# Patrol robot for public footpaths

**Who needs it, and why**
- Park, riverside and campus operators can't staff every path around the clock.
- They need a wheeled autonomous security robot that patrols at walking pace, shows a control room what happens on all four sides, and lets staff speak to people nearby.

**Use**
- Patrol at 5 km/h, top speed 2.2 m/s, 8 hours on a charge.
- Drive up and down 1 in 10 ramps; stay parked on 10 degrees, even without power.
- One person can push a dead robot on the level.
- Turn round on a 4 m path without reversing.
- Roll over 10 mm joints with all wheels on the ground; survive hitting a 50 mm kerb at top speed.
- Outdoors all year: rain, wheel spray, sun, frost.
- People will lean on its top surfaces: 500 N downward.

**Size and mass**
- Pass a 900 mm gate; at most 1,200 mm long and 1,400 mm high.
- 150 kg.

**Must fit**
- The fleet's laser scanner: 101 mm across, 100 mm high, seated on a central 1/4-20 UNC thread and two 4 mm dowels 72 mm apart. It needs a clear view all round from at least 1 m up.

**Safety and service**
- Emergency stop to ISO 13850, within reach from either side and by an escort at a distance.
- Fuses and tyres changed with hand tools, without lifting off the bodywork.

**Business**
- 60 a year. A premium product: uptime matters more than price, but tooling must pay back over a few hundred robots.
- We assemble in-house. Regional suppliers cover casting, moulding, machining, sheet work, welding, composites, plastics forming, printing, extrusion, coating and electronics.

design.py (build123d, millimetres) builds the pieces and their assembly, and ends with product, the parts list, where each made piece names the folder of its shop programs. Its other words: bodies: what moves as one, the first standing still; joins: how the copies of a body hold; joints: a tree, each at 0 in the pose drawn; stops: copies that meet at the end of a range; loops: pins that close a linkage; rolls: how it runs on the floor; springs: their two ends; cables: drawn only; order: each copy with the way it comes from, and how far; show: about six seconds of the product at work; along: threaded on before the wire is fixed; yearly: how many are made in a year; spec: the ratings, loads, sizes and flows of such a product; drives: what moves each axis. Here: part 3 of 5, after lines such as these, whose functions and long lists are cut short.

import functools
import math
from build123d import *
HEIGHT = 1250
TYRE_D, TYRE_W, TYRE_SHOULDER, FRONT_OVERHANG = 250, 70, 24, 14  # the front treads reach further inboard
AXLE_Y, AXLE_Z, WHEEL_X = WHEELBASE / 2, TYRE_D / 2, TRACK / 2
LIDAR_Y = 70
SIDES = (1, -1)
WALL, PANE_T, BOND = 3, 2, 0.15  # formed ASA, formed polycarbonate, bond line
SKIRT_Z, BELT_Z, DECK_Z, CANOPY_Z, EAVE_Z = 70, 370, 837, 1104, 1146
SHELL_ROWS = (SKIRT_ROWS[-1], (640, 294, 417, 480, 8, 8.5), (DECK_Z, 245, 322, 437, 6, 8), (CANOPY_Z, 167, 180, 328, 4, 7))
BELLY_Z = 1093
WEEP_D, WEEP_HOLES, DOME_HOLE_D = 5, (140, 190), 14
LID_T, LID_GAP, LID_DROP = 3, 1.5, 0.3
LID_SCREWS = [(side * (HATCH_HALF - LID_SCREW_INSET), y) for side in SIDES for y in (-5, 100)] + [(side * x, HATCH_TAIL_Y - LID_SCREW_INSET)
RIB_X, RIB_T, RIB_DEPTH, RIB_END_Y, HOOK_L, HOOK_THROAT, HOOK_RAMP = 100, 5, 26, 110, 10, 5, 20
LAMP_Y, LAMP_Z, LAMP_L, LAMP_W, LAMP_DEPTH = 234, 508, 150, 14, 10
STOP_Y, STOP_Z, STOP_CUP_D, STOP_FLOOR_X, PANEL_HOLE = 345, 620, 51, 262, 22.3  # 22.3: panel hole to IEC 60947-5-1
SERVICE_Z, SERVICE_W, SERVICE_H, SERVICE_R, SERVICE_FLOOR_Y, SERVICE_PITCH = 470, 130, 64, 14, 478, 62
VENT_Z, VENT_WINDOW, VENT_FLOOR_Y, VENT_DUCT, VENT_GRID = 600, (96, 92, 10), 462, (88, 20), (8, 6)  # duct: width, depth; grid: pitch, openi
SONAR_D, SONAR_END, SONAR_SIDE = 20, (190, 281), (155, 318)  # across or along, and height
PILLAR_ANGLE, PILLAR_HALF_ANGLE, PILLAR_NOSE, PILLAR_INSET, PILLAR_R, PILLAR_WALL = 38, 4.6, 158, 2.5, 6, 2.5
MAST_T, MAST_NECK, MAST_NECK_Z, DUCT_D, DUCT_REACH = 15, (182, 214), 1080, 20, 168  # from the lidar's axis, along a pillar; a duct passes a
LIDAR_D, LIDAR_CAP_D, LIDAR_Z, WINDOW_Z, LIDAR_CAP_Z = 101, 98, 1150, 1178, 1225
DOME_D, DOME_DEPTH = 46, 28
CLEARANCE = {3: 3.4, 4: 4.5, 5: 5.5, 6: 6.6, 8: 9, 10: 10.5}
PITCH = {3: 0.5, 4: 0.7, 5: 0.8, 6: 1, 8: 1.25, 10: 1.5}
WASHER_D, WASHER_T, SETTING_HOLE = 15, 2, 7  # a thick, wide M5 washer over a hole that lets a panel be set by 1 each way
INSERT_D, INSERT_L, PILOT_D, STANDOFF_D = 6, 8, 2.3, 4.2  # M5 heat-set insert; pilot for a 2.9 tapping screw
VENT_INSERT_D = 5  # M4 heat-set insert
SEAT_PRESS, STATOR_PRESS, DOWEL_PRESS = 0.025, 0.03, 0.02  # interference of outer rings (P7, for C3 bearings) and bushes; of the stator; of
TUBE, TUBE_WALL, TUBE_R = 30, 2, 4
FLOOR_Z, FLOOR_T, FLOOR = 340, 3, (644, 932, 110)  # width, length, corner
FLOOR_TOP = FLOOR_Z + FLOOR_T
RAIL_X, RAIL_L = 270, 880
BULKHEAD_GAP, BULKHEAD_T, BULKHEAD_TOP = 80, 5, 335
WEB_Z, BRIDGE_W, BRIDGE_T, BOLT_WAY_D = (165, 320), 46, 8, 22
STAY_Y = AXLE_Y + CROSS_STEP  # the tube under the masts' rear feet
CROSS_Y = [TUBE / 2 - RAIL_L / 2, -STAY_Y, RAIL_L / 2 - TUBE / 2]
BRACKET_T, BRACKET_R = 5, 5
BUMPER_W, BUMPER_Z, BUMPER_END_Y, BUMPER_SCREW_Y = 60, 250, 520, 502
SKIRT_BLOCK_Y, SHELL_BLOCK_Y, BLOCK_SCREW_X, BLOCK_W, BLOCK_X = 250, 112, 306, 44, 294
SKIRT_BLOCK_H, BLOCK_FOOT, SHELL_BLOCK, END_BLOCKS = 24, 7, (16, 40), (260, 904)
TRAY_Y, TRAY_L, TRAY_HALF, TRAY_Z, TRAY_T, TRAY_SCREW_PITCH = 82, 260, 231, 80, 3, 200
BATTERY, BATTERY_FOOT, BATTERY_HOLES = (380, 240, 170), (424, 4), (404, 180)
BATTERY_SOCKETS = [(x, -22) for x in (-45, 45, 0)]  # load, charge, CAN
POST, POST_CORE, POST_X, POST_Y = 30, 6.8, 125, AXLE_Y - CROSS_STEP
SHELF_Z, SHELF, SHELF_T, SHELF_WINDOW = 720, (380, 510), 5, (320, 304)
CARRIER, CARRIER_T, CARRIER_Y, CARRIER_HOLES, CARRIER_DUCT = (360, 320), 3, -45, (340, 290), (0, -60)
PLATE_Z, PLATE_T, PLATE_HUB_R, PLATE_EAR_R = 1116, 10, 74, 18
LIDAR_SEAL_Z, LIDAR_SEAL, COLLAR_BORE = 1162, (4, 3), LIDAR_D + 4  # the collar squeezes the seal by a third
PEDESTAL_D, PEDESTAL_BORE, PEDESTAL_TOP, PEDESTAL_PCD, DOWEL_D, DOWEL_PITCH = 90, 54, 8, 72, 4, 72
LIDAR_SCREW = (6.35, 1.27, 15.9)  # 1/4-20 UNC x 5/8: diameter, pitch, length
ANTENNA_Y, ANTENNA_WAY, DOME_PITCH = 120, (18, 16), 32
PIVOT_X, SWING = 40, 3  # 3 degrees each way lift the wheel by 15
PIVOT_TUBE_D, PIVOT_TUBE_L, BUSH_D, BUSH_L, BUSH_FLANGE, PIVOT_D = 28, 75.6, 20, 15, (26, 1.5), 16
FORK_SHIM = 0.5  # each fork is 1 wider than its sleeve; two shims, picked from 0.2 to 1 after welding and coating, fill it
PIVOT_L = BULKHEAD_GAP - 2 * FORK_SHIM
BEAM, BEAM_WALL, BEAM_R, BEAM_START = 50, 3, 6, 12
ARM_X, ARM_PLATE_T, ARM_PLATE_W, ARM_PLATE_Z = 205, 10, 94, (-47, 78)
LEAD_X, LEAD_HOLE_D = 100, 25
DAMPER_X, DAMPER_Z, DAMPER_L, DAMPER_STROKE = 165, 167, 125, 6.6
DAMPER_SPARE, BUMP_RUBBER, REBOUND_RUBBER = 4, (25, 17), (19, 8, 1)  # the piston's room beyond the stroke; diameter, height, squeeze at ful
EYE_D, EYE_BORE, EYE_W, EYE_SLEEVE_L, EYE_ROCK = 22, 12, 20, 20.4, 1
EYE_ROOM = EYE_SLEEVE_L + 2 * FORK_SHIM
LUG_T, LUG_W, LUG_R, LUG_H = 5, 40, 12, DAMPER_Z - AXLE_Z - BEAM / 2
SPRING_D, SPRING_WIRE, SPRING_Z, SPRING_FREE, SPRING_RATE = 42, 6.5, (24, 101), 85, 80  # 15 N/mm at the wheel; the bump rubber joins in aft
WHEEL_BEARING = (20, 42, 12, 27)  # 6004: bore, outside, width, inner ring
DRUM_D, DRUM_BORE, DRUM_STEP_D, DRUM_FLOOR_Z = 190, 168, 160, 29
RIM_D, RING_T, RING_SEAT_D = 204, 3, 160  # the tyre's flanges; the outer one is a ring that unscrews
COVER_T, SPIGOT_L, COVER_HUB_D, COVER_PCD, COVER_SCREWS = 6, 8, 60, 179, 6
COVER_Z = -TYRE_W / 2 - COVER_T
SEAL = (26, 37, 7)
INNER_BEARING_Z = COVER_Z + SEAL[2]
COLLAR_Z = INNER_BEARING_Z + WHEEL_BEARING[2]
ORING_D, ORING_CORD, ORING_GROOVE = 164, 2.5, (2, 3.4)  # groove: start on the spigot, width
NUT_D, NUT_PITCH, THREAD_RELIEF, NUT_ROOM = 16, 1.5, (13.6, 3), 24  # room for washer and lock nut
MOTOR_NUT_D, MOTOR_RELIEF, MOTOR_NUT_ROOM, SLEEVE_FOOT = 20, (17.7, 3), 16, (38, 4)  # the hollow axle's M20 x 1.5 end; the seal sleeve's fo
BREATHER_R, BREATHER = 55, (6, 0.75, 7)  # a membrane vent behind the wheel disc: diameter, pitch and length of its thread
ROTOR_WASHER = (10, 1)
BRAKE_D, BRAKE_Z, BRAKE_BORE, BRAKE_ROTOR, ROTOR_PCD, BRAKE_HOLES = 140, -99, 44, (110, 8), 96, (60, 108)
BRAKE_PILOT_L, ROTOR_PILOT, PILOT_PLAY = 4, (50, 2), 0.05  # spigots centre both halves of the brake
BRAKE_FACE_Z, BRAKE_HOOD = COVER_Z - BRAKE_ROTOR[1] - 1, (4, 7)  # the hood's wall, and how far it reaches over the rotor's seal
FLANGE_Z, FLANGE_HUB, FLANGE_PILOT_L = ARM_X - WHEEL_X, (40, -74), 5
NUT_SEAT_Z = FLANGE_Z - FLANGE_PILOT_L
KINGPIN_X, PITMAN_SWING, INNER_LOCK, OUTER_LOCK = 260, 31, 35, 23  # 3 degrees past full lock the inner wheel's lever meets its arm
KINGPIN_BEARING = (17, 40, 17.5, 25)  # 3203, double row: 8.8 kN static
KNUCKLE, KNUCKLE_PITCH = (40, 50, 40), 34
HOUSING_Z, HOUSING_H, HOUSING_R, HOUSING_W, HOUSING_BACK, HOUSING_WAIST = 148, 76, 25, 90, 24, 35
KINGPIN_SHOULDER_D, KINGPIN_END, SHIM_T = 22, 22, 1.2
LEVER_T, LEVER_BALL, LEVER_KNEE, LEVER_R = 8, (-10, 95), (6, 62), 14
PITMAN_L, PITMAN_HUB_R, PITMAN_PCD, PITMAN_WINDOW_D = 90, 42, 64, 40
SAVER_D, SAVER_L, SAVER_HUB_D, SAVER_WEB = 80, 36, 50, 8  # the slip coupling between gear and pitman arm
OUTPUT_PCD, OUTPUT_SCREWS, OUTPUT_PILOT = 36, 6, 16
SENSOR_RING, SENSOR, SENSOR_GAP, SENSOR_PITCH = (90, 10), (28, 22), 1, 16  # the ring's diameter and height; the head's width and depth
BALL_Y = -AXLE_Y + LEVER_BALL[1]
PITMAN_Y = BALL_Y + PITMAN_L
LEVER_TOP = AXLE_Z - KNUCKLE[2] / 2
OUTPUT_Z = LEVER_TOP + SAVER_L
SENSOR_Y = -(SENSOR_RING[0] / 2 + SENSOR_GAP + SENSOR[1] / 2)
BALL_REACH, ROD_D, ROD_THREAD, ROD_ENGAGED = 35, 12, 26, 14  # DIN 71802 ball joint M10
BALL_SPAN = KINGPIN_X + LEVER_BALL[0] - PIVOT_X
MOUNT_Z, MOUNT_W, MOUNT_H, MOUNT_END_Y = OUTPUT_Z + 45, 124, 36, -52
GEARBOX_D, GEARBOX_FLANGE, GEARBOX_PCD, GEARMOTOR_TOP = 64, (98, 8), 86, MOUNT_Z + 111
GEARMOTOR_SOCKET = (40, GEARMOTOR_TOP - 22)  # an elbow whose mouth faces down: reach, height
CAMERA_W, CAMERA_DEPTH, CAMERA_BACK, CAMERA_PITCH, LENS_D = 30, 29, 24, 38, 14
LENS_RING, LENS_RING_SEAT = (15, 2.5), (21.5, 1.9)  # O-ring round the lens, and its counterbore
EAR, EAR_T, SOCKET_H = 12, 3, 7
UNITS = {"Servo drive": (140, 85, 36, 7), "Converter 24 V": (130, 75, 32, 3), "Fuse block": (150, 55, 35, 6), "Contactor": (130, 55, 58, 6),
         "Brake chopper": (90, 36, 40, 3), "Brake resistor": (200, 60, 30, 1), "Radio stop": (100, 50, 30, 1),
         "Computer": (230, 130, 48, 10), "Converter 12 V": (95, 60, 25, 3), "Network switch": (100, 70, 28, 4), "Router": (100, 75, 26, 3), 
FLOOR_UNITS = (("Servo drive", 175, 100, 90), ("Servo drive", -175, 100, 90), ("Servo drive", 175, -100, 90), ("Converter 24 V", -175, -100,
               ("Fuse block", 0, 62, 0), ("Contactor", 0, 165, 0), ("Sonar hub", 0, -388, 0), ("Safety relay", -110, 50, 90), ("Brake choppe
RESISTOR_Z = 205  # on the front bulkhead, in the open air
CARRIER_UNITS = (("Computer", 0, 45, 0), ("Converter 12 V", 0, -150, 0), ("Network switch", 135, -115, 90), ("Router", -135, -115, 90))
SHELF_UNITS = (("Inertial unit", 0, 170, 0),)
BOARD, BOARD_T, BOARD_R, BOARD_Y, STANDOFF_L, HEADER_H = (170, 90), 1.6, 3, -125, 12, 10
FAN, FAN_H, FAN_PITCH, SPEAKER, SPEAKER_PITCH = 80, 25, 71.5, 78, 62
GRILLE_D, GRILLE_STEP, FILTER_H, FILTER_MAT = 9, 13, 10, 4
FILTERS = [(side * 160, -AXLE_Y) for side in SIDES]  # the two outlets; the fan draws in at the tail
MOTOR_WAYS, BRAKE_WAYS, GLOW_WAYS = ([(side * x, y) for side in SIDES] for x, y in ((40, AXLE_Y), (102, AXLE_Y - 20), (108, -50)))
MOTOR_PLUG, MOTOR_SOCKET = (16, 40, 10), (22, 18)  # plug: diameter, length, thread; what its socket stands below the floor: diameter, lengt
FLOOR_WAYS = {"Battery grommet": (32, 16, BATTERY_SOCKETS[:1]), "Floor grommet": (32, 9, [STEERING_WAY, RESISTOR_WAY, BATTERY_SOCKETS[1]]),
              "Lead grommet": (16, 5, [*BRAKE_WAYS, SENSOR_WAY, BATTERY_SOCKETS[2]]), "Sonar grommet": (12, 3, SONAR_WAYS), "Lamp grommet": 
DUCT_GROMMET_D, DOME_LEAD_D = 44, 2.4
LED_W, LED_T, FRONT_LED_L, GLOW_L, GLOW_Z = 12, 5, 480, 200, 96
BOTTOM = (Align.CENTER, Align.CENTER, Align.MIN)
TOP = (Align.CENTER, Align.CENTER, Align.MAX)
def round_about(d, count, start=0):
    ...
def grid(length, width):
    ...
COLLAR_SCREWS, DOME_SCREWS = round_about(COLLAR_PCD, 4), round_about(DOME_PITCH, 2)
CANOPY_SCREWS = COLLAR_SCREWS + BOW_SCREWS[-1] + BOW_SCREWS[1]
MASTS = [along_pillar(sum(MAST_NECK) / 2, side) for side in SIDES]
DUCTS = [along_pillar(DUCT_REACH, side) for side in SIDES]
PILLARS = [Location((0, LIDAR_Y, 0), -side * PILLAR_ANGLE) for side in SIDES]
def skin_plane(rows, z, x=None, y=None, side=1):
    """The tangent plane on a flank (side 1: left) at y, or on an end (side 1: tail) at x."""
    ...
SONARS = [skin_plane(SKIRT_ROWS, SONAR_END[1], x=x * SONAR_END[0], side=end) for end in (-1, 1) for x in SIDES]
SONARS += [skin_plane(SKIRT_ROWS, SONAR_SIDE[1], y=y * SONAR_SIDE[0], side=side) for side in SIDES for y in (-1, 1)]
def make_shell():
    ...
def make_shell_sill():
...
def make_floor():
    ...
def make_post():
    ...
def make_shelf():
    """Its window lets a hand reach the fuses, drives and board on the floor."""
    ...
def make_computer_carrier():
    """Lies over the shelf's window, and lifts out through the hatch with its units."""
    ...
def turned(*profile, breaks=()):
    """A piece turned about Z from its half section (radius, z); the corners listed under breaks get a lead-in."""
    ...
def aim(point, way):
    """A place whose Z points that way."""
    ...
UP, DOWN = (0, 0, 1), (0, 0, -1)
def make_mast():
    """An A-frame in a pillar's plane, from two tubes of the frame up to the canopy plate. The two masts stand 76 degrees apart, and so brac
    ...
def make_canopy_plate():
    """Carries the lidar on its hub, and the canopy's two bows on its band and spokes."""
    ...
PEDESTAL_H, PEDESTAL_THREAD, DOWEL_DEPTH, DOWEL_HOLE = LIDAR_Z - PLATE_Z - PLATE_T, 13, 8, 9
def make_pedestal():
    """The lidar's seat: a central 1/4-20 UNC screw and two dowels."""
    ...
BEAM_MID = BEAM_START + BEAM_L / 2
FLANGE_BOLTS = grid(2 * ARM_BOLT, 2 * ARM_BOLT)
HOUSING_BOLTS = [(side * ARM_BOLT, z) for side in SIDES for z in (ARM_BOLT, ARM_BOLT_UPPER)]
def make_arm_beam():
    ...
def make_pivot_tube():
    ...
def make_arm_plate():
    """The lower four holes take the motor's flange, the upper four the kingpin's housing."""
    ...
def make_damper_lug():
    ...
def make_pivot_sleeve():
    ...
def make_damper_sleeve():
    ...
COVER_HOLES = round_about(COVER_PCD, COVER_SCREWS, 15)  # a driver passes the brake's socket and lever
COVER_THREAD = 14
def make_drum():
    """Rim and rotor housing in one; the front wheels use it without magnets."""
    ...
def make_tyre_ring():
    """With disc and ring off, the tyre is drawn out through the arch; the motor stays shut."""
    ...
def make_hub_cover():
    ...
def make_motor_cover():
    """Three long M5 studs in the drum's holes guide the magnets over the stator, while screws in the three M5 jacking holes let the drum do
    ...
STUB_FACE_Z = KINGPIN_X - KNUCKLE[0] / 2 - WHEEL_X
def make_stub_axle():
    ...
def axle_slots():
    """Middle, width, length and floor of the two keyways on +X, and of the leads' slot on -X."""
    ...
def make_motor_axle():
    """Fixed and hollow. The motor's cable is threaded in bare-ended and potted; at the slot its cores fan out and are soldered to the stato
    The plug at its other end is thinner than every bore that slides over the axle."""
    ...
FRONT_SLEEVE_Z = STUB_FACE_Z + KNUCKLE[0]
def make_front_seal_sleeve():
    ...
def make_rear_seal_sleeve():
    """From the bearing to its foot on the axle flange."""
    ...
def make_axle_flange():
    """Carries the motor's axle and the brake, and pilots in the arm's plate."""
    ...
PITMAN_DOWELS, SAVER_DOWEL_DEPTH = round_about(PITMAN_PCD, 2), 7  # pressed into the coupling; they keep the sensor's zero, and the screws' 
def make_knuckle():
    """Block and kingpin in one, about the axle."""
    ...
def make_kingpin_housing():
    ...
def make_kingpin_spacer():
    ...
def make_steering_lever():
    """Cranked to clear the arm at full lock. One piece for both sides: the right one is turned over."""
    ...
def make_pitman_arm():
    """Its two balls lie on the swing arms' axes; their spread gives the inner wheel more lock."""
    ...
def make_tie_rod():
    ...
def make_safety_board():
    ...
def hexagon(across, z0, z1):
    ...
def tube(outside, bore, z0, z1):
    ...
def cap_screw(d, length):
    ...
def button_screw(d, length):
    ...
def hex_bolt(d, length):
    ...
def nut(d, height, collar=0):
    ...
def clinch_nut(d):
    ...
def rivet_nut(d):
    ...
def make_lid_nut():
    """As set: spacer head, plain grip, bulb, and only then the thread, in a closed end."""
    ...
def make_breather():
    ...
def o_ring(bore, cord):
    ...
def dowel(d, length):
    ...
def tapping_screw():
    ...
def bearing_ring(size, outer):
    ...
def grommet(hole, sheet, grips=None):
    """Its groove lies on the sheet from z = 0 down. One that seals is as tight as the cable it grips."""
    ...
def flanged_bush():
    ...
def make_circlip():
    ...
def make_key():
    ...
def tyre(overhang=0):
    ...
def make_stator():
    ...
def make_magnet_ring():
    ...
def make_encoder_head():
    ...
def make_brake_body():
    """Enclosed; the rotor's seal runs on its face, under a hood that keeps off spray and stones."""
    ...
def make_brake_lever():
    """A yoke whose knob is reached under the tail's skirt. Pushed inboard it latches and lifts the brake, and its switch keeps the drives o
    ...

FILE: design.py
def make_brake_rotor():
    (d, t), pilot, recess = BRAKE_ROTOR, ROTOR_PILOT[0] / 2, COVER_Z - ROTOR_PILOT[1] - 0.5
    with BuildPart() as rotor:
        add(turned((pilot, COVER_Z), (pilot, recess), (16, recess), (16, FLANGE_HUB[1] + 8), (BRAKE_BORE / 2 - 0.3, FLANGE_HUB[1] + 8), (BRAKE_BORE / 2 - 0.3, COVER_Z - t), (d / 2, COVER_Z - t), (d / 2, COVER_Z)))
        with Locations([(x, y, COVER_Z) for x, y in round_about(ROTOR_PCD, 4, 45)]):
            Hole(2.5)
    return rotor.part


def make_brake_seal():
    """A V-ring, stretched onto the rotor and backed by the motor's cover."""
    r, root, tip = BRAKE_ROTOR[0] / 2 - 0.5, COVER_Z - 6, BRAKE_FACE_Z - 0.3
    return turned((r, COVER_Z), (r + 6, COVER_Z), (r + 6, root + 1), (r + 2.5, root), (r + 7.5, tip + 1), (r + 7, tip), (r, root - 0.5))


PISTON_Z = (46, 54)


def damper_eye(z):
    with BuildPart() as eye:
        with Locations(aim((0, 0, z), (0, 1, 0))):
            Cylinder(EYE_D / 2, EYE_W)
            Hole(EYE_BORE / 2)
    return eye.part


def make_damper_body():
    seat, low, high = SPRING_Z[0], PISTON_Z[0] - DAMPER_STROKE - DAMPER_SPARE, PISTON_Z[1] + REBOUND_RUBBER[1] + DAMPER_STROKE - REBOUND_RUBBER[2]
    with BuildPart() as body:
        add(turned((0, 8), (7, 8), (7, seat - 4), (22, seat - 4), (22, seat), (14, seat), (14, 80), (5.05, 80), (5.05, high), (11.05, high), (11.05, low), (0, low)))
        add(damper_eye(0))
    return body.part


def make_damper_rod():
    seat, (low, high) = SPRING_Z[1], PISTON_Z
    with BuildPart() as rod:
        add(turned((0, low), (11, low), (11, high), (5, high), (5, seat), (22, seat), (22, seat + 4), (7, seat + 4), (7, DAMPER_L - 8), (0, DAMPER_L - 8)))
        add(damper_eye(DAMPER_L))
    return rod.part


STUD_DROP, STUD_THREAD = AXLE_Z - LEVER_TOP, 22


def make_ball_stud():
    with BuildPart() as stud:
        Sphere(8)
        add(turned((0, 0), (0, -STUD_DROP - STUD_THREAD), (5, -STUD_DROP - STUD_THREAD), (5, -STUD_DROP + 1), (4.2, -STUD_DROP + 1), (4.2, 0)))
        add(hexagon(14, -STUD_DROP, 6 - STUD_DROP))
    return stud.part


def make_ball_socket():
    with BuildPart() as socket:
        Sphere(12)
        split(bisect_by=Plane.XY.offset(-4.5))
        with Locations(aim((BALL_REACH, 0, 0), (1, 0, 0))):
            Cylinder(7.5, BALL_REACH - 9, align=TOP)
            Hole(5, ROD_ENGAGED + 4)
        Sphere(8.04, mode=Mode.SUBTRACT)
    return socket.part


OUTPUT_T, OUTPUT_THREAD = 14, 12


def make_gearmotor():
    r, flange, top, nose = GEARBOX_D / 2, GEARBOX_FLANGE[0] / 2, MOUNT_Z + GEARBOX_FLANGE[1], OUTPUT_Z + OUTPUT_T + 0.5
    gear_top, motor_top, (reach, mouth) = MOUNT_Z + 40, GEARMOTOR_TOP - 16, GEARMOTOR_SOCKET
    with BuildPart() as case:
        add(turned((15.05, nose), (r, nose), (r, MOUNT_Z), (flange, MOUNT_Z), (flange, top), (r, top), (r, gear_top), (30, gear_top), (30, motor_top), (26, motor_top), (26, GEARMOTOR_TOP),
                   (0, GEARMOTOR_TOP), (0, nose + 20.2), (15.05, nose + 20.2), breaks=(1,)))
        with Locations([(x, y, top) for x, y in round_about(GEARBOX_PCD, 4, 45)]):
            Hole(CLEARANCE[5] / 2)
        with Locations((0, 0, mouth)):
            Box(reach + 9, 18, GEARMOTOR_TOP - mouth, align=(Align.MIN, Align.CENTER, Align.MIN))
    return case.part


OUTPUT_HOLES = round_about(OUTPUT_PCD, OUTPUT_SCREWS)


def make_gearmotor_output():
    top, pilot = OUTPUT_Z + OUTPUT_T, OUTPUT_PILOT / 2
    with BuildPart() as output:
        add(turned((0, OUTPUT_Z - 5), (pilot, OUTPUT_Z - 5), (pilot, OUTPUT_Z), (25, OUTPUT_Z), (25, top), (15, top), (15, top + 20.5), (0, top + 20.5), breaks=(1,)))
        with Locations([(x, y, OUTPUT_Z) for x, y in OUTPUT_HOLES]):
            Cylinder(3, OUTPUT_THREAD, align=BOTTOM, mode=Mode.SUBTRACT)
    return output.part


def saver_collar():
    """The friction pack's outline, between the coupling's hub and its ring."""
    r, middle = SAVER_HUB_D / 2, LEVER_TOP + 2 * SAVER_L / 3
    return [(r, middle - 6), (r + 10, middle - 6), (r + 10, middle + 6), (r, middle + 6)]


def make_saver_hub():
    """A kerb slips the coupling at 70 N m, above the drive's peak and below what its gear bears."""
    r, bore, foot = SAVER_HUB_D / 2, (OUTPUT_PILOT + PILOT_PLAY) / 2, LEVER_TOP + 1
    with BuildPart() as hub:
        add(turned((bore, foot), (r, foot), *saver_collar(), (r, OUTPUT_Z), (bore, OUTPUT_Z), breaks=(7,)))
        with Locations([aim((x, y, foot), DOWN) for x, y in OUTPUT_HOLES]):
            CounterBoreHole(CLEARANCE[6] / 2, 5.5, OUTPUT_Z - SAVER_WEB - foot)
    return hub.part


def make_saver_ring():
    r, bore = SAVER_D / 2, SAVER_HUB_D / 2
    with BuildPart() as outer:
        add(turned((bore, LEVER_TOP), *saver_collar(), (bore, OUTPUT_Z), (r, OUTPUT_Z), (r, LEVER_TOP), breaks=(6, 7)))
        with Locations([(x, y, LEVER_TOP) for x, y in round_about(PITMAN_PCD, 4, 45)]):
            Cylinder(3, OUTPUT_THREAD, align=BOTTOM, mode=Mode.SUBTRACT)
        with Locations([(x, y, LEVER_TOP) for x, y in PITMAN_DOWELS]):
            Cylinder((DOWEL_D - DOWEL_PRESS) / 2, SAVER_DOWEL_DEPTH + 1, align=BOTTOM, mode=Mode.SUBTRACT)
    return outer.part


SENSOR_TOP, SENSOR_FOOT = MOUNT_Z - BRACKET_T, OUTPUT_Z - SENSOR_RING[1]


def make_steering_sensor():
    """Reads the ring on the pitman arm's side of the coupling, so that the drive steers back after a slip."""
    with BuildPart() as head:
        with Locations((0, SENSOR_Y, SENSOR_FOOT)):
            Box(*SENSOR, SENSOR_TOP - SENSOR_FOOT, align=BOTTOM)
        with Locations([(x, y, SENSOR_TOP) for x, y in SENSOR_SCREWS]):
            Hole(2.5, COVER_THREAD)
    return head.part


def make_battery():
    with BuildPart() as pack:
        with BuildSketch():
            RectangleRounded(*BATTERY[:2], 12)
        extrude(amount=BATTERY[2])
        chamfer(pack.edges().group_by(Axis.Z)[-1], 4)
        Box(BATTERY_FOOT[0], BATTERY[1] - 30, BATTERY_FOOT[1], align=BOTTOM)
        with Locations(grid(*BATTERY_HOLES)):
            Hole(CLEARANCE[6] / 2)
        with Locations([(x, y - TRAY_Y, BATTERY[2]) for x, y in BATTERY_SOCKETS]):
            Cylinder(11, SOCKET_H, align=BOTTOM)
    return pack.part


def unit_sockets(name):
    """A row of keyed sockets on a unit's lid."""
    length, width, height, count = UNITS[name]
    return [((k + 0.5 - count / 2) * (length - 10) / count, 0 if width < 80 else width / 2 - 14, height) for k in range(count)]


def boxed_unit(name):
    length, width, height, _ = UNITS[name]
    with BuildPart() as unit:
        with BuildSketch():
            RectangleRounded(length, width, 3)
        extrude(amount=height)
        Box(length + 2 * EAR, width - 6, EAR_T, align=BOTTOM)
        with Locations(unit_holes(name)):
            Hole(CLEARANCE[4] / 2)
        if width > 80:  # cooling fins
            with Locations((0, -width / 2, height)):
                with GridLocations(10, 0, int(length / 10) - 1, 1):
                    Box(6, 2 * (width - 30), 8, align=TOP, mode=Mode.SUBTRACT)
        with Locations(unit_sockets(name)):
            Box(*((18, 18) if name in ("Fuse block", "Contactor") else (12, 14)), SOCKET_H, align=BOTTOM)
    return unit.part


def make_fan():
    with BuildPart() as fan:
        with BuildSketch():
            RectangleRounded(FAN, FAN, 4)
            Circle(FAN / 2 - 2, mode=Mode.SUBTRACT)
            Circle(16)
            with Locations(grid(FAN_PITCH, FAN_PITCH)):
                Circle(CLEARANCE[4] / 2, mode=Mode.SUBTRACT)
        extrude(amount=FAN_H)
        with Locations((0, 0, FAN_H)):
            with PolarLocations(0, 2, angular_range=180):
                Box(FAN - 2, 3, 2, align=TOP)
        add([tube(d, d - 4, FAN_H - 2, FAN_H) for d in (44, 56, 68)])  # finger guard
        with Locations((0, 0, FAN_H / 2 - 1)):
            with PolarLocations(25, 7):
                Box(22, 14, 1.5, rotation=(50, 0, 0))
    return fan.part


def make_vent_filter():
    """A louvred cassette; the mat lies in its top."""
    with BuildPart() as cassette:
        with BuildSketch():
            RectangleRounded(FAN, FAN, 4)
            Rectangle(FAN - 16, FAN - 16, mode=Mode.SUBTRACT)
            with Locations(grid(FAN_PITCH, FAN_PITCH)):
                Circle(CLEARANCE[4] / 2, mode=Mode.SUBTRACT)
        extrude(amount=FILTER_H)
        with Locations((0, 0, (FILTER_H - FILTER_MAT) / 2)):
            with GridLocations(0, 6, 1, 10):
                Box(FAN - 14, 7, 1, rotation=(45, 0, 0))
    return cassette.part


def make_filter_mat():
    with BuildPart() as mat:
        with Locations((0, 0, FILTER_H)):
            Box(FAN - 16, FAN - 16, FILTER_MAT, align=TOP)
    return mat.part


SPEAKER_H = 40

def make_loudspeaker():
    with BuildPart() as speaker:
        with BuildSketch():
            RectangleRounded(SPEAKER, SPEAKER, 8)
            Circle(33, mode=Mode.SUBTRACT)
            with Locations(grid(SPEAKER_PITCH, SPEAKER_PITCH)):
                Circle(CLEARANCE[4] / 2, mode=Mode.SUBTRACT)
        extrude(amount=EAR_T)
        add(turned((33, 1), (36, 1), (36, 5), (22, 22), (27, 22), (27, SPEAKER_H), (0, SPEAKER_H), (0, 16), (12, 16)))
    return speaker.part


def led_strip(length):
    with BuildPart() as strip:
        Box(length, LED_W, LED_T, align=BOTTOM)
    return strip.part


def make_camera():
    with BuildPart() as camera:
        Box(CAMERA_W, CAMERA_W, CAMERA_DEPTH, align=TOP)
        Box(CAMERA_PITCH + 10, CAMERA_W, EAR_T, align=TOP)
        with GridLocations(CAMERA_PITCH, 0, 2, 1):
            Hole(1.6)
        Cylinder(LENS_D / 2, CAMERA_BACK - 2, align=BOTTOM)  # M12 x 0.5 lens
        Cylinder(4, CAMERA_DEPTH + SOCKET_H, align=TOP)
    return camera.part


def make_dome_camera():
    r = DOME_D / 2
    with BuildPart() as dome:
        with BuildSketch(Plane.XZ):
            with BuildLine():
                ThreePointArc((0, -DOME_DEPTH), (0.68 * r, -0.78 * DOME_DEPTH), (r, -6))
                Polyline((r, -6), (r, 0), (0, 0), (0, -DOME_DEPTH))
            make_face()
        revolve()
        with Locations(DOME_SCREWS):
            Hole(1.5, 7)
        Hole(DOME_HOLE_D / 2 + 2, 3)  # its socket, which the grommet covers
    return dome.part


SONAR_L = 20


def make_sonar():
    r = SONAR_D / 2 - 0.06
    return turned((0, -SONAR_L), (r, -SONAR_L), (r, 0.2), (r - 1.5, 0.2), (r - 2, -0.3), (0, -0.3))


BARREL_D, BARREL_L, ISOLATOR = 22, 32, (46, 45, 12)  # isolator: its body's diameter and depth, its neck


def panel_device(*head):
    """A device for a 22.3 panel hole, from the half section of what stands in front of the panel."""
    return turned((0, -BARREL_L), (BARREL_D / 2, -BARREL_L), (BARREL_D / 2, 0), *head)


def make_stop_button():
    return panel_device((15, 0), (15, 6), (10, 6), (10, 12), (15, 12), (15, 20), (13, 23), (7, 24), (0, 24))


def make_isolator():
    """Goes in from behind, key first; its nut sits in front."""
    d, depth, neck = ISOLATOR
    with BuildPart() as isolator:
        add(turned((0, -WALL - depth), (d / 2, -WALL - depth), (d / 2, -WALL), (BARREL_D / 2, -WALL), (BARREL_D / 2, neck), (0, neck)))
        Box(6, 20, 26, align=BOTTOM)
    return isolator.part


def make_charge_socket():
    return panel_device((17, 0), (17, 5), (14, 5), (14, 20), (0, 20))


def make_motor_socket():
    (d, length), (plug_d, _, depth) = MOTOR_SOCKET, MOTOR_PLUG
    return panel_device((15, 0), (15, 3), (d / 2, 3), (d / 2, length), (plug_d / 2, length), (plug_d / 2, length - depth - 2), (0, length - depth - 2))


def make_motor_plug():
    """Moulded onto the motor's cable. It passes seal, bearing, sleeve, flange, washer, nut and the arm's beam."""
    d, length, _ = MOTOR_PLUG
    return turned((0, 0), (d / 2, 0), (d / 2, length - 12), (5.5, length), (0, length), breaks=(1,))


LIDAR_SOCKET = (LIDAR_D / 2 + 5, 6)  # reach, height


def make_lidar_base():
    h = WINDOW_Z - LIDAR_Z
    with BuildPart() as base:
        Cylinder(LIDAR_D / 2, h, align=BOTTOM)
        with Locations((0, 0, h)):
            Hole(10.03, 12)
        Cylinder(LIDAR_SCREW[0] / 2, 11, align=BOTTOM, mode=Mode.SUBTRACT)  # 1/4-20 UNC
        with Locations(round_about(DOWEL_PITCH, 2)):
            Cylinder(DOWEL_D / 2 + 0.03, 6, align=BOTTOM, mode=Mode.SUBTRACT)
        with Locations(Location((0, 0, LIDAR_SOCKET[1]), -PILLAR_ANGLE)):
            with Locations((0, LIDAR_SOCKET[0] - 5)):
                Box(14, 10, 10)
    return base.part


def make_lidar_window():
    z0, z1, r0, r1 = WINDOW_Z - LIDAR_Z, LIDAR_CAP_Z - LIDAR_Z, LIDAR_D / 2, LIDAR_CAP_D / 2
    return turned((r0 - 2, z0), (r0, z0), (r1, z1), (r1 - 2, z1))


def make_lidar_cap():
    z0, z1, r = LIDAR_CAP_Z - LIDAR_Z, HEIGHT - LIDAR_Z, LIDAR_CAP_D / 2
    return turned((r - 4, z0), (r, z0), (r, z1 - 1.5), (r - 1.5, z1), (0, z1), (0, z1 - 4), (r - 4, z1 - 4))


def make_lidar_rotor():
    foot, top = WINDOW_Z - LIDAR_Z + 1, HEIGHT - LIDAR_Z - 4.2
    with BuildPart() as rotor:
        add(turned((0, foot - 12.9), (10, foot - 12.9), (10, foot), (42, foot), (42, top), (0, top)))
        with Locations((0, -42, foot + 24)):  # the optics' face
            Box(60, 20, 36, mode=Mode.SUBTRACT)
    return rotor.part


ANTENNA = (60, 16)


def make_antenna():
    return turned((0, 0), (ANTENNA[0] / 2, 0), (ANTENNA[0] / 2, ANTENNA[1] - 5), (ANTENNA[0] / 2 - 6, ANTENNA[1]), (0, ANTENNA[1]))


# ================================================================ places
# Corners are counted front left, front right, rear left, rear right; in each, +X points outward.
CORNER_NAMES = ("front left", "front right", "rear left", "rear right")
CORNERS = [Location((0, y, 0), turn) for y in (-AXLE_Y, AXLE_Y) for turn in (0, 180)]
FRONT, REAR = CORNERS[:2], CORNERS[2:]
ON_AXLE = Location((WHEEL_X, 0, AXLE_Z), (0, 90, 0))
HUBS = [corner * ON_AXLE for corner in CORNERS]
DAMPERS = [corner * Location((DAMPER_X, 0, DAMPER_Z)) for corner in CORNERS]
EYES = DAMPERS + [damper * Location((0, 0, DAMPER_L), (0, 180, 0)) for damper in DAMPERS]  # the lower four, then the upper
KINGPINS = [corner * Location((KINGPIN_X, 0, 0)) for corner in FRONT]
BALLS = [(side * x, BALL_Y, AXLE_Z) for side in SIDES for x in (PIVOT_X, PIVOT_X + BALL_SPAN)]
HERE, ROOF, PITMAN = Location(), Location((0, LIDAR_Y, 0)), Location((0, PITMAN_Y, 0))
LIDAR = ROOF * Location((0, 0, LIDAR_Z))
OUTWARD, INWARD, AHEAD, BEHIND = (1, 0, 0), (-1, 0, 0), (0, -1, 0), (0, 1, 0)
SHELF_TOP, PLATE_TOP, TRAY_TOP = SHELF_Z + SHELF_T, PLATE_Z + PLATE_T, TRAY_Z + TRAY_T
CARRIER_TOP = SHELF_TOP + CARRIER_T
HALF_SPAN = BULKHEAD_GAP / 2 + BULKHEAD_T
LAMP_BACKS = [skin_plane(SHELL_ROWS, LAMP_Z, y=LAMP_Y, side=side).offset(-LAMP_DEPTH) for side in SIDES]
STOP_SEATS = [Plane((side * STOP_FLOOR_X, STOP_Y, STOP_Z), (0, side, 0), (side, 0, 0)).location for side in SIDES]
ISOLATOR_SEAT, CHARGE_SEAT = (SERVICE_FLOOR.location * Location((side * SERVICE_PITCH / 2, 0)) for side in SIDES)
MOTOR_SEATS = [aim((x, y, FLOOR_Z), DOWN) for x, y in MOTOR_WAYS]
PLUG_Z = MOTOR_SOCKET[1] - MOTOR_PLUG[2]
VENT_AT = VENT_FLOOR.location
FAN_AT = VENT_AT * Location((0, 0, -VENT_DUCT[1]), (0, 180, 0))
FILTER_PLACES = [Location((x, y, FLOOR_TOP)) for x, y in FILTERS] + [VENT_AT * Location((0, 0, FILTER_H), (0, 180, 0))]
RESISTOR_AT = Location((0, -AXLE_Y - HALF_SPAN, RESISTOR_Z), (90, 0, 0))
BOARD_AT = Location((0, BOARD_Y, FLOOR_Z + STANDOFF_L))


def each(frames, *places):
    return [frame * place for frame in frames for place in places]


def level(points, z, way=UP):
    return [aim((x, y, z), way) for x, y in points]


def lifted(z):
    return Location((0, 0, z))


def placed(piece, places):
    return [place * piece for place in places]


def unit_places(name):
    return [Location((x, y, z), turn) for units, z in ((FLOOR_UNITS, FLOOR_TOP), (SHELF_UNITS, SHELF_TOP), (CARRIER_UNITS, CARRIER_TOP)) for n, x, y, turn in units if n == name]


def floor_grommets(name):
    hole, grips, places = FLOOR_WAYS[name]
    return placed(grommet(hole, FLOOR_T, grips), level(places, FLOOR_TOP))


def through_bulkheads(far):
    """The pivot bolts go in from the robot's middle; their nuts sit on the far bulkhead."""
    return [aim((side * PIVOT_X, end * (AXLE_Y + far * HALF_SPAN), AXLE_Z), (0, far * end, 0)) for end in (-1, 1) for side in SIDES]


def across_lugs(side):
    return each(EYES, aim((0, side * (EYE_ROOM / 2 + LUG_T), 0), (0, side, 0)))


SKIRT_SEATS = level(grid(2 * BLOCK_SCREW_X, 2 * SKIRT_BLOCK_Y), FLOOR_TOP + BLOCK_FOOT) + level([(0, -BUMPER_SCREW_Y), (0, BUMPER_SCREW_Y)], BUMPER_Z + BLOCK_FOOT)
SHELL_SEATS = level(SHELL_FEET, FLOOR_Z, DOWN)


if __name__ == "__main__":
    assembly = Compound(children=[
        *placed(make_rail(), [Location((side * RAIL_X, 0, FLOOR_Z - TUBE / 2), 90) for side in SIDES]),  # Rail
        *placed(make_cross_tube(), [Location((0, y, FLOOR_Z - TUBE / 2)) for y in CROSS_Y]),  # Cross tube
        *placed(make_post_tube(), [Location((0, y, FLOOR_Z - TUBE / 2)) for y in (-POST_Y, POST_Y)]),  # Post tube
        Location((0, STAY_Y, FLOOR_Z - TUBE / 2)) * make_stay_tube(),  # Stay tube-1
        *placed(make_post_boss(), level(BOSSES, FLOOR_Z - TUBE)),  # Post boss
        *placed(make_bulkhead(), each(CORNERS, Location((0, HALF_SPAN, 0), (90, 0, 0)))),  # Bulkhead
        *placed(make_bulkhead_web(), [Location((-BULKHEAD_T / 2, y, sum(WEB_Z) / 2), (0, 90, 0)) for y in (-AXLE_Y, AXLE_Y)]),  # Bulkhead web
        *placed(make_damper_bridge(), each(DAMPERS, lifted(DAMPER_L + LUG_H))),  # Damper bridge
        *placed(make_bumper_bracket(), [Location((0, 0, 0), 180), HERE]),  # Bumper bracket
        HERE * make_steering_mount(),  # Steering mount-1
        *placed(rivet_nut(6), level(FLOOR_SCREWS, FLOOR_Z) + level([(s * RAIL_X, y) for s in SIDES for y in TRAY_SCREW_Y], FLOOR_Z - TUBE, DOWN)),  # Rivet nut M6
        *placed(make_arm_beam(), each(CORNERS, Location((BEAM_MID, 0, AXLE_Z)))),  # Arm beam
        *placed(make_pivot_tube(), each(CORNERS, aim((PIVOT_X, 0, AXLE_Z), BEHIND))),  # Pivot tube
        *placed(make_arm_plate(), each(CORNERS, Plane.YZ.location * Location((0, AXLE_Z, ARM_X - ARM_PLATE_T)))),  # Arm plate
        *placed(make_damper_lug(), each(EYES, *[Location((0, y, 0), (90, 0, 0)) for y in (EYE_ROOM / 2 + LUG_T, -EYE_ROOM / 2)])),  # Damper lug
        *placed(flanged_bush(), each(CORNERS, *[aim((PIVOT_X, s * PIVOT_TUBE_L / 2, AXLE_Z), (0, s, 0)) for s in SIDES])),  # Pivot bush
        *placed(make_pivot_sleeve(), each(CORNERS, aim((PIVOT_X, -PIVOT_L / 2, AXLE_Z), BEHIND))),  # Pivot sleeve
        *placed(tube(BUSH_FLANGE[0], 10.2, 0, FORK_SHIM), each(CORNERS, *[aim((PIVOT_X, s * PIVOT_L / 2, AXLE_Z), (0, s, 0)) for s in SIDES])),  # Pivot shim
        *placed(hex_bolt(10, 110), through_bulkheads(-1)),  # Pivot bolt
        *placed(nut(10, 8.4, 3), through_bulkheads(1) + [aim((x, y, LEVER_TOP - LEVER_T), DOWN) for x, y, _ in BALLS]),  # Lock nut M10
        *placed(make_damper_body(), DAMPERS),  # Damper body
        *placed(make_damper_rod(), DAMPERS),  # Damper rod
        *placed(tube(SPRING_D, SPRING_D - 2 * SPRING_WIRE, 0, SPRING_Z[1] - SPRING_Z[0]), each(DAMPERS, lifted(SPRING_Z[0]))),  # Damper spring
        *placed(tube(BUMP_RUBBER[0], 10, -BUMP_RUBBER[1], 0), each(DAMPERS, lifted(SPRING_Z[1]))),  # Bump rubber
        *placed(tube(REBOUND_RUBBER[0], 10, 0, REBOUND_RUBBER[1]), each(DAMPERS, lifted(PISTON_Z[1]))),  # Rebound rubber
        *placed(make_damper_sleeve(), each(EYES, aim((0, -EYE_SLEEVE_L / 2, 0), BEHIND))),  # Damper sleeve
        *placed(tube(EYE_W, 8.2, 0, FORK_SHIM), each(EYES, *[aim((0, s * EYE_SLEEVE_L / 2, 0), (0, s, 0)) for s in SIDES])),  # Damper shim
        *placed(hex_bolt(8, 45), across_lugs(1)),  # Damper bolt
        *placed(nut(8, 6.8, 2.4), across_lugs(-1)),  # Lock nut M8
        *placed(make_drum(), HUBS),  # Drum
        *placed(make_breather(), each(HUBS, Location((BREATHER_R, 0, TYRE_W / 2 + RING_T)))),  # Breather
        *placed(tyre(FRONT_OVERHANG), HUBS[:2]),  # Front tyre
        *placed(tyre(), HUBS[2:]),  # Rear tyre
        *placed(make_tyre_ring(), each(HUBS, lifted(TYRE_W / 2))),  # Tyre ring
        *placed(button_screw(5, 16), each(HUBS, *level(COVER_HOLES, TYRE_W / 2 + RING_T))),  # Ring screw
        *placed(make_wheel_disc(), HUBS),  # Wheel disc
        *placed(make_hub_cover(), HUBS[:2]),  # Hub cover
        *placed(make_motor_cover(), HUBS[2:]),  # Motor cover
        *placed(button_screw(5, 16), each(HUBS, *level(COVER_HOLES, COVER_Z, DOWN))),  # Cover screw
        *placed(o_ring(ORING_D, ORING_CORD), each(HUBS, lifted(ORING_GROOVE[0] + ORING_GROOVE[1] / 2 - TYRE_W / 2))),  # Cover O-ring
        *placed(tube(SEAL[1] + 0.2, SEAL[0] - 0.3, 0, SEAL[2] - 0.5), each(HUBS, lifted(COVER_Z))),  # Lip seal
        *placed(bearing_ring(WHEEL_BEARING, True), each(HUBS, lifted(INNER_BEARING_Z), lifted(DRUM_FLOOR_Z))),  # Wheel bearing outer
        *placed(bearing_ring(WHEEL_BEARING, False), each(HUBS, lifted(INNER_BEARING_Z), lifted(DRUM_FLOOR_Z))),  # Wheel bearing inner
        *placed(make_circlip(), each(HUBS, lifted(COLLAR_Z))),  # Circlip
        *placed(make_stub_axle(), HUBS[:2]),  # Stub axle
        *placed(make_motor_axle(), HUBS[2:]),  # Motor axle
        *placed(make_front_seal_sleeve(), each(HUBS[:2], lifted(FRONT_SLEEVE_Z))),  # Front seal sleeve
        *placed(make_rear_seal_sleeve(), each(HUBS[2:], aim((0, 0, INNER_BEARING_Z), DOWN))),  # Rear seal sleeve
        *placed(tube(30, 17, 0, 3), each(HUBS[:2], aim((0, 0, STUB_FACE_Z), DOWN))),  # Axle washer
        *placed(nut(NUT_D, 14.8, 4.8), each(HUBS[:2], aim((0, 0, STUB_FACE_Z - 3), DOWN)) + each(KINGPINS, lifted(HOUSING_Z + HOUSING_H + SHIM_T))),  # Axle nut
        *placed(tube(37, 21, 0, 3), each(HUBS[2:], aim((0, 0, NUT_SEAT_Z), DOWN))),  # Motor washer
        *placed(nut(MOTOR_NUT_D, 10), each(HUBS[2:], aim((0, 0, NUT_SEAT_Z - 3), DOWN))),  # Motor nut
        *placed(make_key(), each(HUBS[2:], *[Plane((floor, 0, z), x_dir=UP, z_dir=OUTWARD).location for z, _, _, floor in axle_slots()[0]])),  # Key
        *placed(make_stator(), HUBS[2:]),  # Stator
        *placed(make_magnet_ring(), HUBS[2:]),  # Magnet ring
        *placed(tube(COVER_HUB_D + 24, COVER_HUB_D + 0.1, 0, 4), each(HUBS[2:], lifted(SPIGOT_L - TYRE_W / 2))),  # Encoder ring
        *placed(make_encoder_head(), HUBS[2:]),  # Encoder head
        *placed(make_brake_body(), HUBS[2:]),  # Brake body
        *placed(make_brake_lever(), [hub * Location((0, 0, 0), turn) for hub, turn in zip(HUBS[2:], (0, 180))]),  # Brake lever
        *placed(make_brake_rotor(), HUBS[2:]),  # Brake rotor
        *placed(make_brake_seal(), HUBS[2:]),  # Brake seal
        *placed(tube(ROTOR_WASHER[0], 5.1, 0, ROTOR_WASHER[1]), each(HUBS[2:], *level(round_about(ROTOR_PCD, 4, 45), SPIGOT_L - TYRE_W / 2))),  # Sealing washer
        *placed(cap_screw(5, 20), each(HUBS[2:], *level(round_about(ROTOR_PCD, 4, 45), SPIGOT_L - TYRE_W / 2 + ROTOR_WASHER[1]))),  # Rotor screw
        *placed(make_axle_flange(), HUBS[2:]),  # Axle flange
        *placed(cap_screw(6, 35), each(HUBS[2:], *level(grid(*BRAKE_HOLES), FLANGE_Z, DOWN))),  # Brake screw
        *placed(cap_screw(8, 25), [c * aim((ARM_X - ARM_PLATE_T, y, AXLE_Z + z), INWARD) for corners, holes in ((FRONT, HOUSING_BOLTS), (REAR, FLANGE_BOLTS)) for c in corners for y, z in holes]),  # Arm screw
        *placed(grommet(LEAD_HOLE_D, BEAM_WALL), each(REAR, Location((LEAD_X, 0, AXLE_Z + BEAM / 2)))),  # Arm grommet
        *placed(make_knuckle(), each(KINGPINS, lifted(AXLE_Z))),  # Knuckle
        *placed(make_kingpin_housing(), each(KINGPINS, lifted(HOUSING_Z))),  # Kingpin housing
        *placed(bearing_ring(KINGPIN_BEARING, True), each(KINGPINS, lifted(HOUSING_Z), lifted(HOUSING_Z + HOUSING_H - KINGPIN_BEARING[2]))),  # Kingpin bearing outer
        *placed(bearing_ring(KINGPIN_BEARING, False), each(KINGPINS, lifted(HOUSING_Z), lifted(HOUSING_Z + HOUSING_H - KINGPIN_BEARING[2]))),  # Kingpin bearing inner
        *placed(make_kingpin_spacer(), each(KINGPINS, lifted(HOUSING_Z + KINGPIN_BEARING[2]))),  # Kingpin spacer
        *placed(tube(KINGPIN_SHOULDER_D, NUT_D + 0.1, 0, SHIM_T), each(KINGPINS, lifted(HOUSING_Z + HOUSING_H))),  # Kingpin washer
        *placed(make_steering_lever(), [Location((side * KINGPIN_X, -AXLE_Y, LEVER_TOP - LEVER_T / 2), (0, 90 - 90 * side, 0)) for side in SIDES]),  # Steering lever
        *placed(cap_screw(8, 20), each(KINGPINS, *level([(0, s * KNUCKLE_PITCH / 2) for s in SIDES], LEVER_TOP - LEVER_T, DOWN))),  # Screw M8x20
        PITMAN * make_gearmotor(),  # Steering gearmotor-1
        PITMAN * make_gearmotor_output(),  # Steering output-1
        PITMAN * make_saver_hub(),  # Saver hub-1
        PITMAN * make_saver_ring(),  # Saver ring-1
        *placed(cap_screw(6, 16), each([PITMAN], *level(OUTPUT_HOLES, OUTPUT_Z - SAVER_WEB, DOWN))),  # Saver screw
        PITMAN * lifted(SENSOR_FOOT) * tube(SENSOR_RING[0], SAVER_D + 0.1, 0, SENSOR_RING[1]),  # Sensor ring-1
        PITMAN * make_steering_sensor(),  # Steering sensor-1
        *placed(cap_screw(5, 16), each([PITMAN], *level(SENSOR_SCREWS, MOUNT_Z))),  # Sensor screw
        *placed(cap_screw(5, 16), each([PITMAN], *level(round_about(GEARBOX_PCD, 4, 45), MOUNT_Z + GEARBOX_FLANGE[1])) + each(SKIRT_SEATS, lifted(WASHER_T))),  # Screw M5x16
        *placed(tube(WASHER_D, 5.3, 0, WASHER_T), SKIRT_SEATS + SHELL_SEATS),  # Wide washer
        PITMAN * lifted(LEVER_TOP - LEVER_T) * make_pitman_arm(),  # Pitman arm-1
        *placed(make_tie_rod(), [aim((side * (PIVOT_X + BALL_REACH - ROD_ENGAGED), BALL_Y, AXLE_Z), (side, 0, 0)) for side in SIDES]),  # Tie rod
        *placed(make_ball_stud(), [Location(ball) for ball in BALLS]),  # Ball stud
        *placed(make_ball_socket(), [Location(ball, turn) for ball, turn in zip(BALLS, (0, 180, 180, 0))]),  # Ball socket
        *placed(nut(10, 5), [Location(ball, turn) * aim((BALL_REACH, 0, 0), OUTWARD) for ball, turn in zip(BALLS, (0, 180, 180, 0))]),  # Jam nut
        Location((0, TRAY_Y, 0)) * make_battery_tray(),  # Battery tray-1
        Location((0, TRAY_Y, TRAY_TOP)) * make_battery(),  # Battery-1
        *placed(cap_screw(6, 16), level(FLOOR_SCREWS, FLOOR_TOP) + level([(s * RAIL_X, y) for s in SIDES for y in TRAY_SCREW_Y], FLOOR_Z - TUBE - TRAY_T, DOWN)
                + each([PITMAN], *level(round_about(PITMAN_PCD, 4, 45), LEVER_TOP - LEVER_T, DOWN))),  # Screw M6x16
        *placed(cap_screw(6, 12), each([Location((0, TRAY_Y))], *level(grid(*BATTERY_HOLES), TRAY_TOP + BATTERY_FOOT[1]))),  # Battery screw
        *placed(clinch_nut(6), each([Location((0, TRAY_Y))], *level(grid(*BATTERY_HOLES), TRAY_Z, DOWN))),  # Clinch nut M6
        *placed(clinch_nut(5), each([PITMAN], *level(round_about(GEARBOX_PCD, 4, 45), MOUNT_Z - BRACKET_T, DOWN)) + level(grid(2 * BLOCK_SCREW_X, 2 * SKIRT_BLOCK_Y), FLOOR_Z, DOWN)
                + level([(0, -BUMPER_SCREW_Y), (0, BUMPER_SCREW_Y)], BUMPER_Z - BRACKET_T, DOWN)),  # Clinch nut M5
        lifted(FLOOR_Z) * make_floor(),  # Floor-1
        *placed(clinch_nut(4), level(unit_screws(FLOOR_UNITS) + SPEAKER_SCREWS + FILTER_SCREWS, FLOOR_Z, DOWN) + level(unit_screws(CARRIER_UNITS), SHELF_TOP, DOWN) + level(SHELF_SCREWS, SHELF_Z, DOWN)),  # Clinch nut M4
        *placed(cap_screw(4, 8), level(unit_screws(FLOOR_UNITS) + SPEAKER_SCREWS, FLOOR_TOP + EAR_T) + level(unit_screws(CARRIER_UNITS), CARRIER_TOP + EAR_T)),  # Screw M4x8
        *placed(cap_screw(4, 12), level(unit_screws(SHELF_UNITS), SHELF_TOP + EAR_T) + level(CARRIER_SCREWS, CARRIER_TOP)),  # Screw M4x12
        *placed(cap_screw(4, 30), each([FAN_AT], *level(grid(FAN_PITCH, FAN_PITCH), FAN_H))),  # Fan screw
        *placed(cap_screw(4, 16), level(FILTER_SCREWS, FLOOR_TOP + FILTER_H) + each([VENT_AT], *level(grid(FAN_PITCH, FAN_PITCH), FILTER_H))),  # Filter screw
        *placed(make_vent_filter(), FILTER_PLACES),  # Vent filter
        *placed(make_filter_mat(), FILTER_PLACES),  # Filter mat
        *placed(make_motor_socket(), MOTOR_SEATS),  # Motor socket
        *placed(make_motor_plug(), each(MOTOR_SEATS, lifted(PLUG_Z))),  # Motor plug
        *floor_grommets("Battery grommet"),  # Battery grommet
        *floor_grommets("Floor grommet"),  # Floor grommet
        *floor_grommets("Lead grommet"),  # Lead grommet
        *floor_grommets("Sonar grommet"),  # Sonar grommet
        *floor_grommets("Lamp grommet"),  # Lamp grommet
        Location((*CARRIER_DUCT, CARRIER_TOP)) * grommet(DUCT_GROMMET_D, CARRIER_T),  # Carrier grommet-1
        *placed(boxed_unit("Servo drive"), unit_places("Servo drive")),  # Servo drive
        *placed(boxed_unit("Converter 24 V"), unit_places("Converter 24 V")),  # Converter 24 V
        *placed(boxed_unit("Fuse block"), unit_places("Fuse block")),  # Fuse block
        *placed(boxed_unit("Contactor"), unit_places("Contactor")),  # Contactor
        *placed(boxed_unit("Safety relay"), unit_places("Safety relay")),  # Safety relay
        *placed(boxed_unit("Radio stop"), unit_places("Radio stop")),  # Radio stop
        *placed(boxed_unit("Brake chopper"), unit_places("Brake chopper")),  # Brake chopper
        RESISTOR_AT * boxed_unit("Brake resistor"),  # Brake resistor-1
        *placed(cap_screw(4, 8), each([RESISTOR_AT], *level(unit_holes("Brake resistor"), EAR_T))),  # Resistor screw
        *placed(boxed_unit("Sonar hub"), unit_places("Sonar hub")),  # Sonar hub
        *placed(boxed_unit("Computer"), unit_places("Computer")),  # Computer
        *placed(boxed_unit("Converter 12 V"), unit_places("Converter 12 V")),  # Converter 12 V
        *placed(boxed_unit("Network switch"), unit_places("Network switch")),  # Network switch
        *placed(boxed_unit("Router"), unit_places("Router")),  # Router
        *placed(boxed_unit("Inertial unit"), unit_places("Inertial unit")),  # Inertial unit
        FAN_AT * make_fan(),  # Fan-1
        Location((0, -AXLE_Y, FLOOR_TOP)) * make_loudspeaker(),  # Loudspeaker-1
        BOARD_AT * make_safety_board(),  # Safety board-1
        *placed(tube(STANDOFF_D, 3, 0, STANDOFF_L), level(BOARD_SCREWS, FLOOR_Z)),  # Standoff
        *placed(cap_screw(3, 8), level(BOARD_SCREWS, FLOOR_Z + STANDOFF_L + BOARD_T) + each([ROOF], *level(DOME_SCREWS, BELLY_Z + WALL))),  # Screw M3x8
        Location((0, -RAIL_L / 2, FLOOR_Z - TUBE / 2), (90, 0, 0)) * led_strip(FRONT_LED_L),  # Front lamp-1
        *placed(led_strip(GLOW_L), [Plane((s * TRAY_HALF, TRAY_Y, GLOW_Z), x_dir=BEHIND, z_dir=(s, 0, 0)).location for s in SIDES]
                + [Location((0, y, FLOOR_Z - TUBE), (180, 0, 0)) for y in CROSS_Y[::2]]),  # Glow strip
        *placed(make_post(), level(POSTS, FLOOR_TOP)),  # Post
        *placed(cap_screw(8, 50), level(BOSSES, FLOOR_Z - TUBE, DOWN)),  # Post screw
        lifted(SHELF_Z) * make_shelf(),  # Shelf-1
        lifted(SHELF_TOP) * make_computer_carrier(),  # Computer carrier-1
        *placed(cap_screw(8, 20), level(SHELF_SEATS, SHELF_TOP)),  # Shelf screw

        *placed(make_mast(), each(PILLARS, Plane.YZ.location)),  # Mast
        *placed(cap_screw(8, 30), each([ROOF], *level(MASTS, PLATE_TOP))),  # Mast screw
        HERE * make_skirt(),  # Skirt-1
        HERE * make_front_lens(),  # Front lens-1
        *placed(make_skirt_block(), [Location((0, y, 0), turn) for turn in (0, 180) for y in (SKIRT_BLOCK_Y, -SKIRT_BLOCK_Y)]),  # Skirt block
        HERE * make_nose_block(),  # Nose block-1
        HERE * make_tail_block(),  # Tail block-1
        *placed(make_sonar(), [seat.location for seat in SONARS]),  # Sonar
        HERE * make_shell(),  # Shell-1
        HERE * make_shell_sill(),  # Shell sill-1
        HERE * make_sill_seal(),  # Sill seal-1
        *placed(make_shell_block(), [Location((x, y, FLOOR_TOP), 90 * (abs(y) > abs(x))) for x, y in SHELL_FEET]),  # Shell block
        *placed(tube(INSERT_D, 5, -INSERT_L, 0), level(SHELL_FEET, FLOOR_TOP, DOWN) + each([ROOF], *level(CANOPY_SCREWS, PLATE_TOP, DOWN))),  # Insert
        *placed(cap_screw(5, 12), each(SHELL_SEATS, lifted(WASHER_T))),  # Shell screw
        HERE * make_left_strip(),  # Left strip-1
        HERE * make_right_strip(),  # Right strip-1
        HERE * make_left_lamp_lens(),  # Left lamp lens-1
        HERE * make_right_lamp_lens(),  # Right lamp lens-1
        *placed(led_strip(LAMP_L), [back.location * Location((0, 0, -LED_T), 90) for back in LAMP_BACKS]),  # Side lamp
        HERE * make_stop_cup(),  # Stop cup-1
        HERE * make_right_stop_cup(),  # Right stop cup-1
        HERE * make_service_cup(),  # Service cup-1
        HERE * make_vent_cup(),  # Vent cup-1
        *placed(tube(VENT_INSERT_D, 4, -INSERT_L, 0), each([VENT_AT, FAN_AT], *level(grid(FAN_PITCH, FAN_PITCH), 0))),  # Vent insert
        *placed(make_stop_button(), STOP_SEATS),  # Stop button
        ISOLATOR_SEAT * make_isolator(),  # Isolator-1
        CHARGE_SEAT * make_charge_socket(),  # Charge socket-1
        *placed(nut(BARREL_D, 5), [*each([*STOP_SEATS, CHARGE_SEAT], aim((0, 0, -WALL), DOWN)), ISOLATOR_SEAT, *level(MOTOR_WAYS, FLOOR_TOP)]),  # Panel nut
        HERE * make_front_bezel(),  # Front bezel-1
        HERE * make_rear_bezel(),  # Rear bezel-1
        HERE * make_left_bezel(),  # Left bezel-1
        HERE * make_right_bezel(),  # Right bezel-1
        *placed(make_camera(), [seat.location for seat in CAMERA_SEATS]),  # Camera
        *placed(o_ring(*LENS_RING), [seat.offset(LENS_RING_SEAT[1] / 2).location for seat in CAMERA_SEATS]),  # Camera O-ring
        *placed(tapping_screw(), each([seat.location for seat in CAMERA_SEATS], *level(round_about(CAMERA_PITCH, 2), -EAR_T, DOWN))),  # Camera screw
        PILLARS[0] * make_left_pillar(),  # Left pillar-1
        PILLARS[1] * make_right_pillar(),  # Right pillar-1
        HERE * make_hatch_frame(),  # Hatch frame-1
        HERE * make_lid_seal(),  # Lid seal-1
        *placed(make_lid_nut(), level(LID_SCREWS, DECK_Z - LID_DROP - LID_T)),  # Rivet nut M4
        HERE * make_deck_lid(),  # Deck lid-1
        *placed(make_lid_rib(), [Plane.YZ.offset(side * RIB_X).location for side in SIDES]),  # Lid rib
        *placed(button_screw(4, 20), level(LID_SCREWS, DECK_Z - LID_DROP)),  # Lid screw
        ROOF * make_canopy_belly(),  # Canopy belly-1
        ROOF * lifted(BELLY_Z) * make_dome_camera(),  # Dome camera-1
        ROOF * lifted(BELLY_Z + WALL) * grommet(DOME_HOLE_D, WALL, DOME_LEAD_D),  # Dome grommet-1
        *placed(tube(10, 5.3, 0, PLATE_Z - BELLY_Z - WALL), each([ROOF], *level(CANOPY_SCREWS, BELLY_Z + WALL))),  # Canopy spacer
        ROOF * lifted(PLATE_Z) * make_canopy_plate(),  # Canopy plate-1
        *placed(grommet(DUCT_D, PLATE_T), each([ROOF], *level(DUCTS, PLATE_TOP))),  # Canopy grommet
        ROOF * lifted(PLATE_TOP) * make_pedestal(),  # Pedestal-1
        *placed(cap_screw(5, 20), each([ROOF], *level(round_about(PEDESTAL_PCD, 4, 45), PLATE_Z, DOWN))),  # Pedestal screw
        *placed(dowel(DOWEL_D, 12), each([LIDAR], *level(round_about(DOWEL_PITCH, 2), -DOWEL_DEPTH)) + each([PITMAN], *level(PITMAN_DOWELS, LEVER_TOP + SAVER_DOWEL_DEPTH, DOWN))),  # Dowel
        LIDAR * aim((0, 0, -PEDESTAL_TOP), DOWN) * cap_screw(LIDAR_SCREW[0], LIDAR_SCREW[2]),  # Lidar screw-1
        LIDAR * make_lidar_base(),  # Lidar base-1
        LIDAR * make_lidar_window(),  # Lidar window-1
        LIDAR * make_lidar_cap(),  # Lidar cap-1
        LIDAR * make_lidar_rotor(),  # Lidar rotor-1
        ROOF * lifted(LIDAR_SEAL_Z) * tube(LIDAR_D + 2 * LIDAR_SEAL[1], LIDAR_D + 0.1, 0, LIDAR_SEAL[0]),  # Lidar seal-1
        ROOF * Location((0, ANTENNA_Y, PLATE_TOP)) * make_antenna(),  # Antenna-1
        ROOF * make_canopy(),  # Canopy-1
        ROOF * make_canopy_collar(),  # Canopy collar-1
        ROOF * make_nose_bow(),  # Nose bow-1
        ROOF * make_tail_bow(),  # Tail bow-1
        *placed(button_screw(5, 40), each([ROOF], *level(CANOPY_SCREWS, BELLY_Z, DOWN))),  # Canopy screw
    ])


# ================================================================ pieces
SILVER, GREY, FRAME_PAINT = "#c6c7ca paint", "#86878a paint", "black paint"
STEEL, ALUMINIUM = "mild steel S235", "aluminium 6061-T6"


def made(material, finish, *names):
    return {name: {"folder": name.lower().replace(" ", "_"), "material": material, "finish": finish} for name in names}


def bought(name, material, finish, grams, *threads):
    return {"bought": name, "material": material, "finish": finish, "grams": grams, **({"threads": list(threads)} if threads else {})}


def thread(d, x, y, z0, z1, male=False, pitch=None):
    return {"male": male, "d": d, "pitch": pitch or PITCH[d], "from": [x, y, z0], "to": [x, y, z1]}


BARREL_THREAD = thread(BARREL_D, 0, 0, 0, -BARREL_L, True, 1)
DAMPER = f"coil-over damper {DAMPER_L} mm, with spring {SPRING_RATE} N/mm, free length {SPRING_FREE}, and polyurethane end stops of 90 Shore A"
HUB_MOTOR = "frameless outer-rotor motor 48 V 400 W, 18 N m, 40 N m peak, with Hall sensors"
BRAKE = "enclosed spring-applied brake 24 V 30 W, IP66 with its V-ring, plug IP67, held open at 12 V 7.5 W, 50 N m holding, with latching hand release and its break contact"
ENCODER = "magnetic ring encoder, 1024 pulses"
GEARMOTOR = "servo motor 48 V 100 W, case and plug IP67, geared 100:1 for shocks of 108 N m, with flange output and motor encoder"
SAVER = "sealed friction torque limiter 80 x 36, set to 70 N m, flange to flange"
ANGLE_SENSOR = "absolute magnetic ring encoder, potted, IP67"
KINGPIN_UNIT = "double-row angular contact ball bearing 3203-2RS, 17 x 40 x 17.5"
SCANNER = "spinning lidar with its motor, 16 channels, 100 m, PoE 10 W"
FILTER = "louvred vent filter 80 x 80 with water-repellent mat and gasket, IP55"
BALL_JOINT = "angle ball joint DIN 71802 M10, booted"

PIECES = {
    **made("ASA", SILVER, "Shell", "Canopy", "Canopy belly"),
    **made("aluminium 5052-H32", SILVER, "Deck lid"),
    **made("ASA", "grey plastic", "Hatch frame", "Shell sill"),
    **made("ASA", GREY, "Skirt"),
    **made("PA12", SILVER, "Left pillar", "Right pillar", "Stop cup", "Right stop cup", "Service cup", "Vent cup"),
    **made("PA12", "#7a7b7e paint", "Wheel disc"),
    **made("PA12", "black plastic", "Front bezel", "Rear bezel", "Left bezel", "Right bezel", "Skirt block", "Nose block", "Tail block", "Shell block", "Canopy collar", "Nose bow", "Tail bow"),
    **made("PC", "white plastic", "Front lens"),
    **made("PC", "#48494c plastic", "Left strip", "Right strip"),
    **made("PETG", "white plastic", "Left lamp lens", "Right lamp lens"),
    **made(STEEL, FRAME_PAINT, "Rail", "Cross tube", "Post tube", "Stay tube", "Post boss", "Bulkhead", "Bulkhead web", "Damper bridge", "Bumper bracket", "Steering mount",
           "Arm beam", "Pivot tube", "Damper lug"),
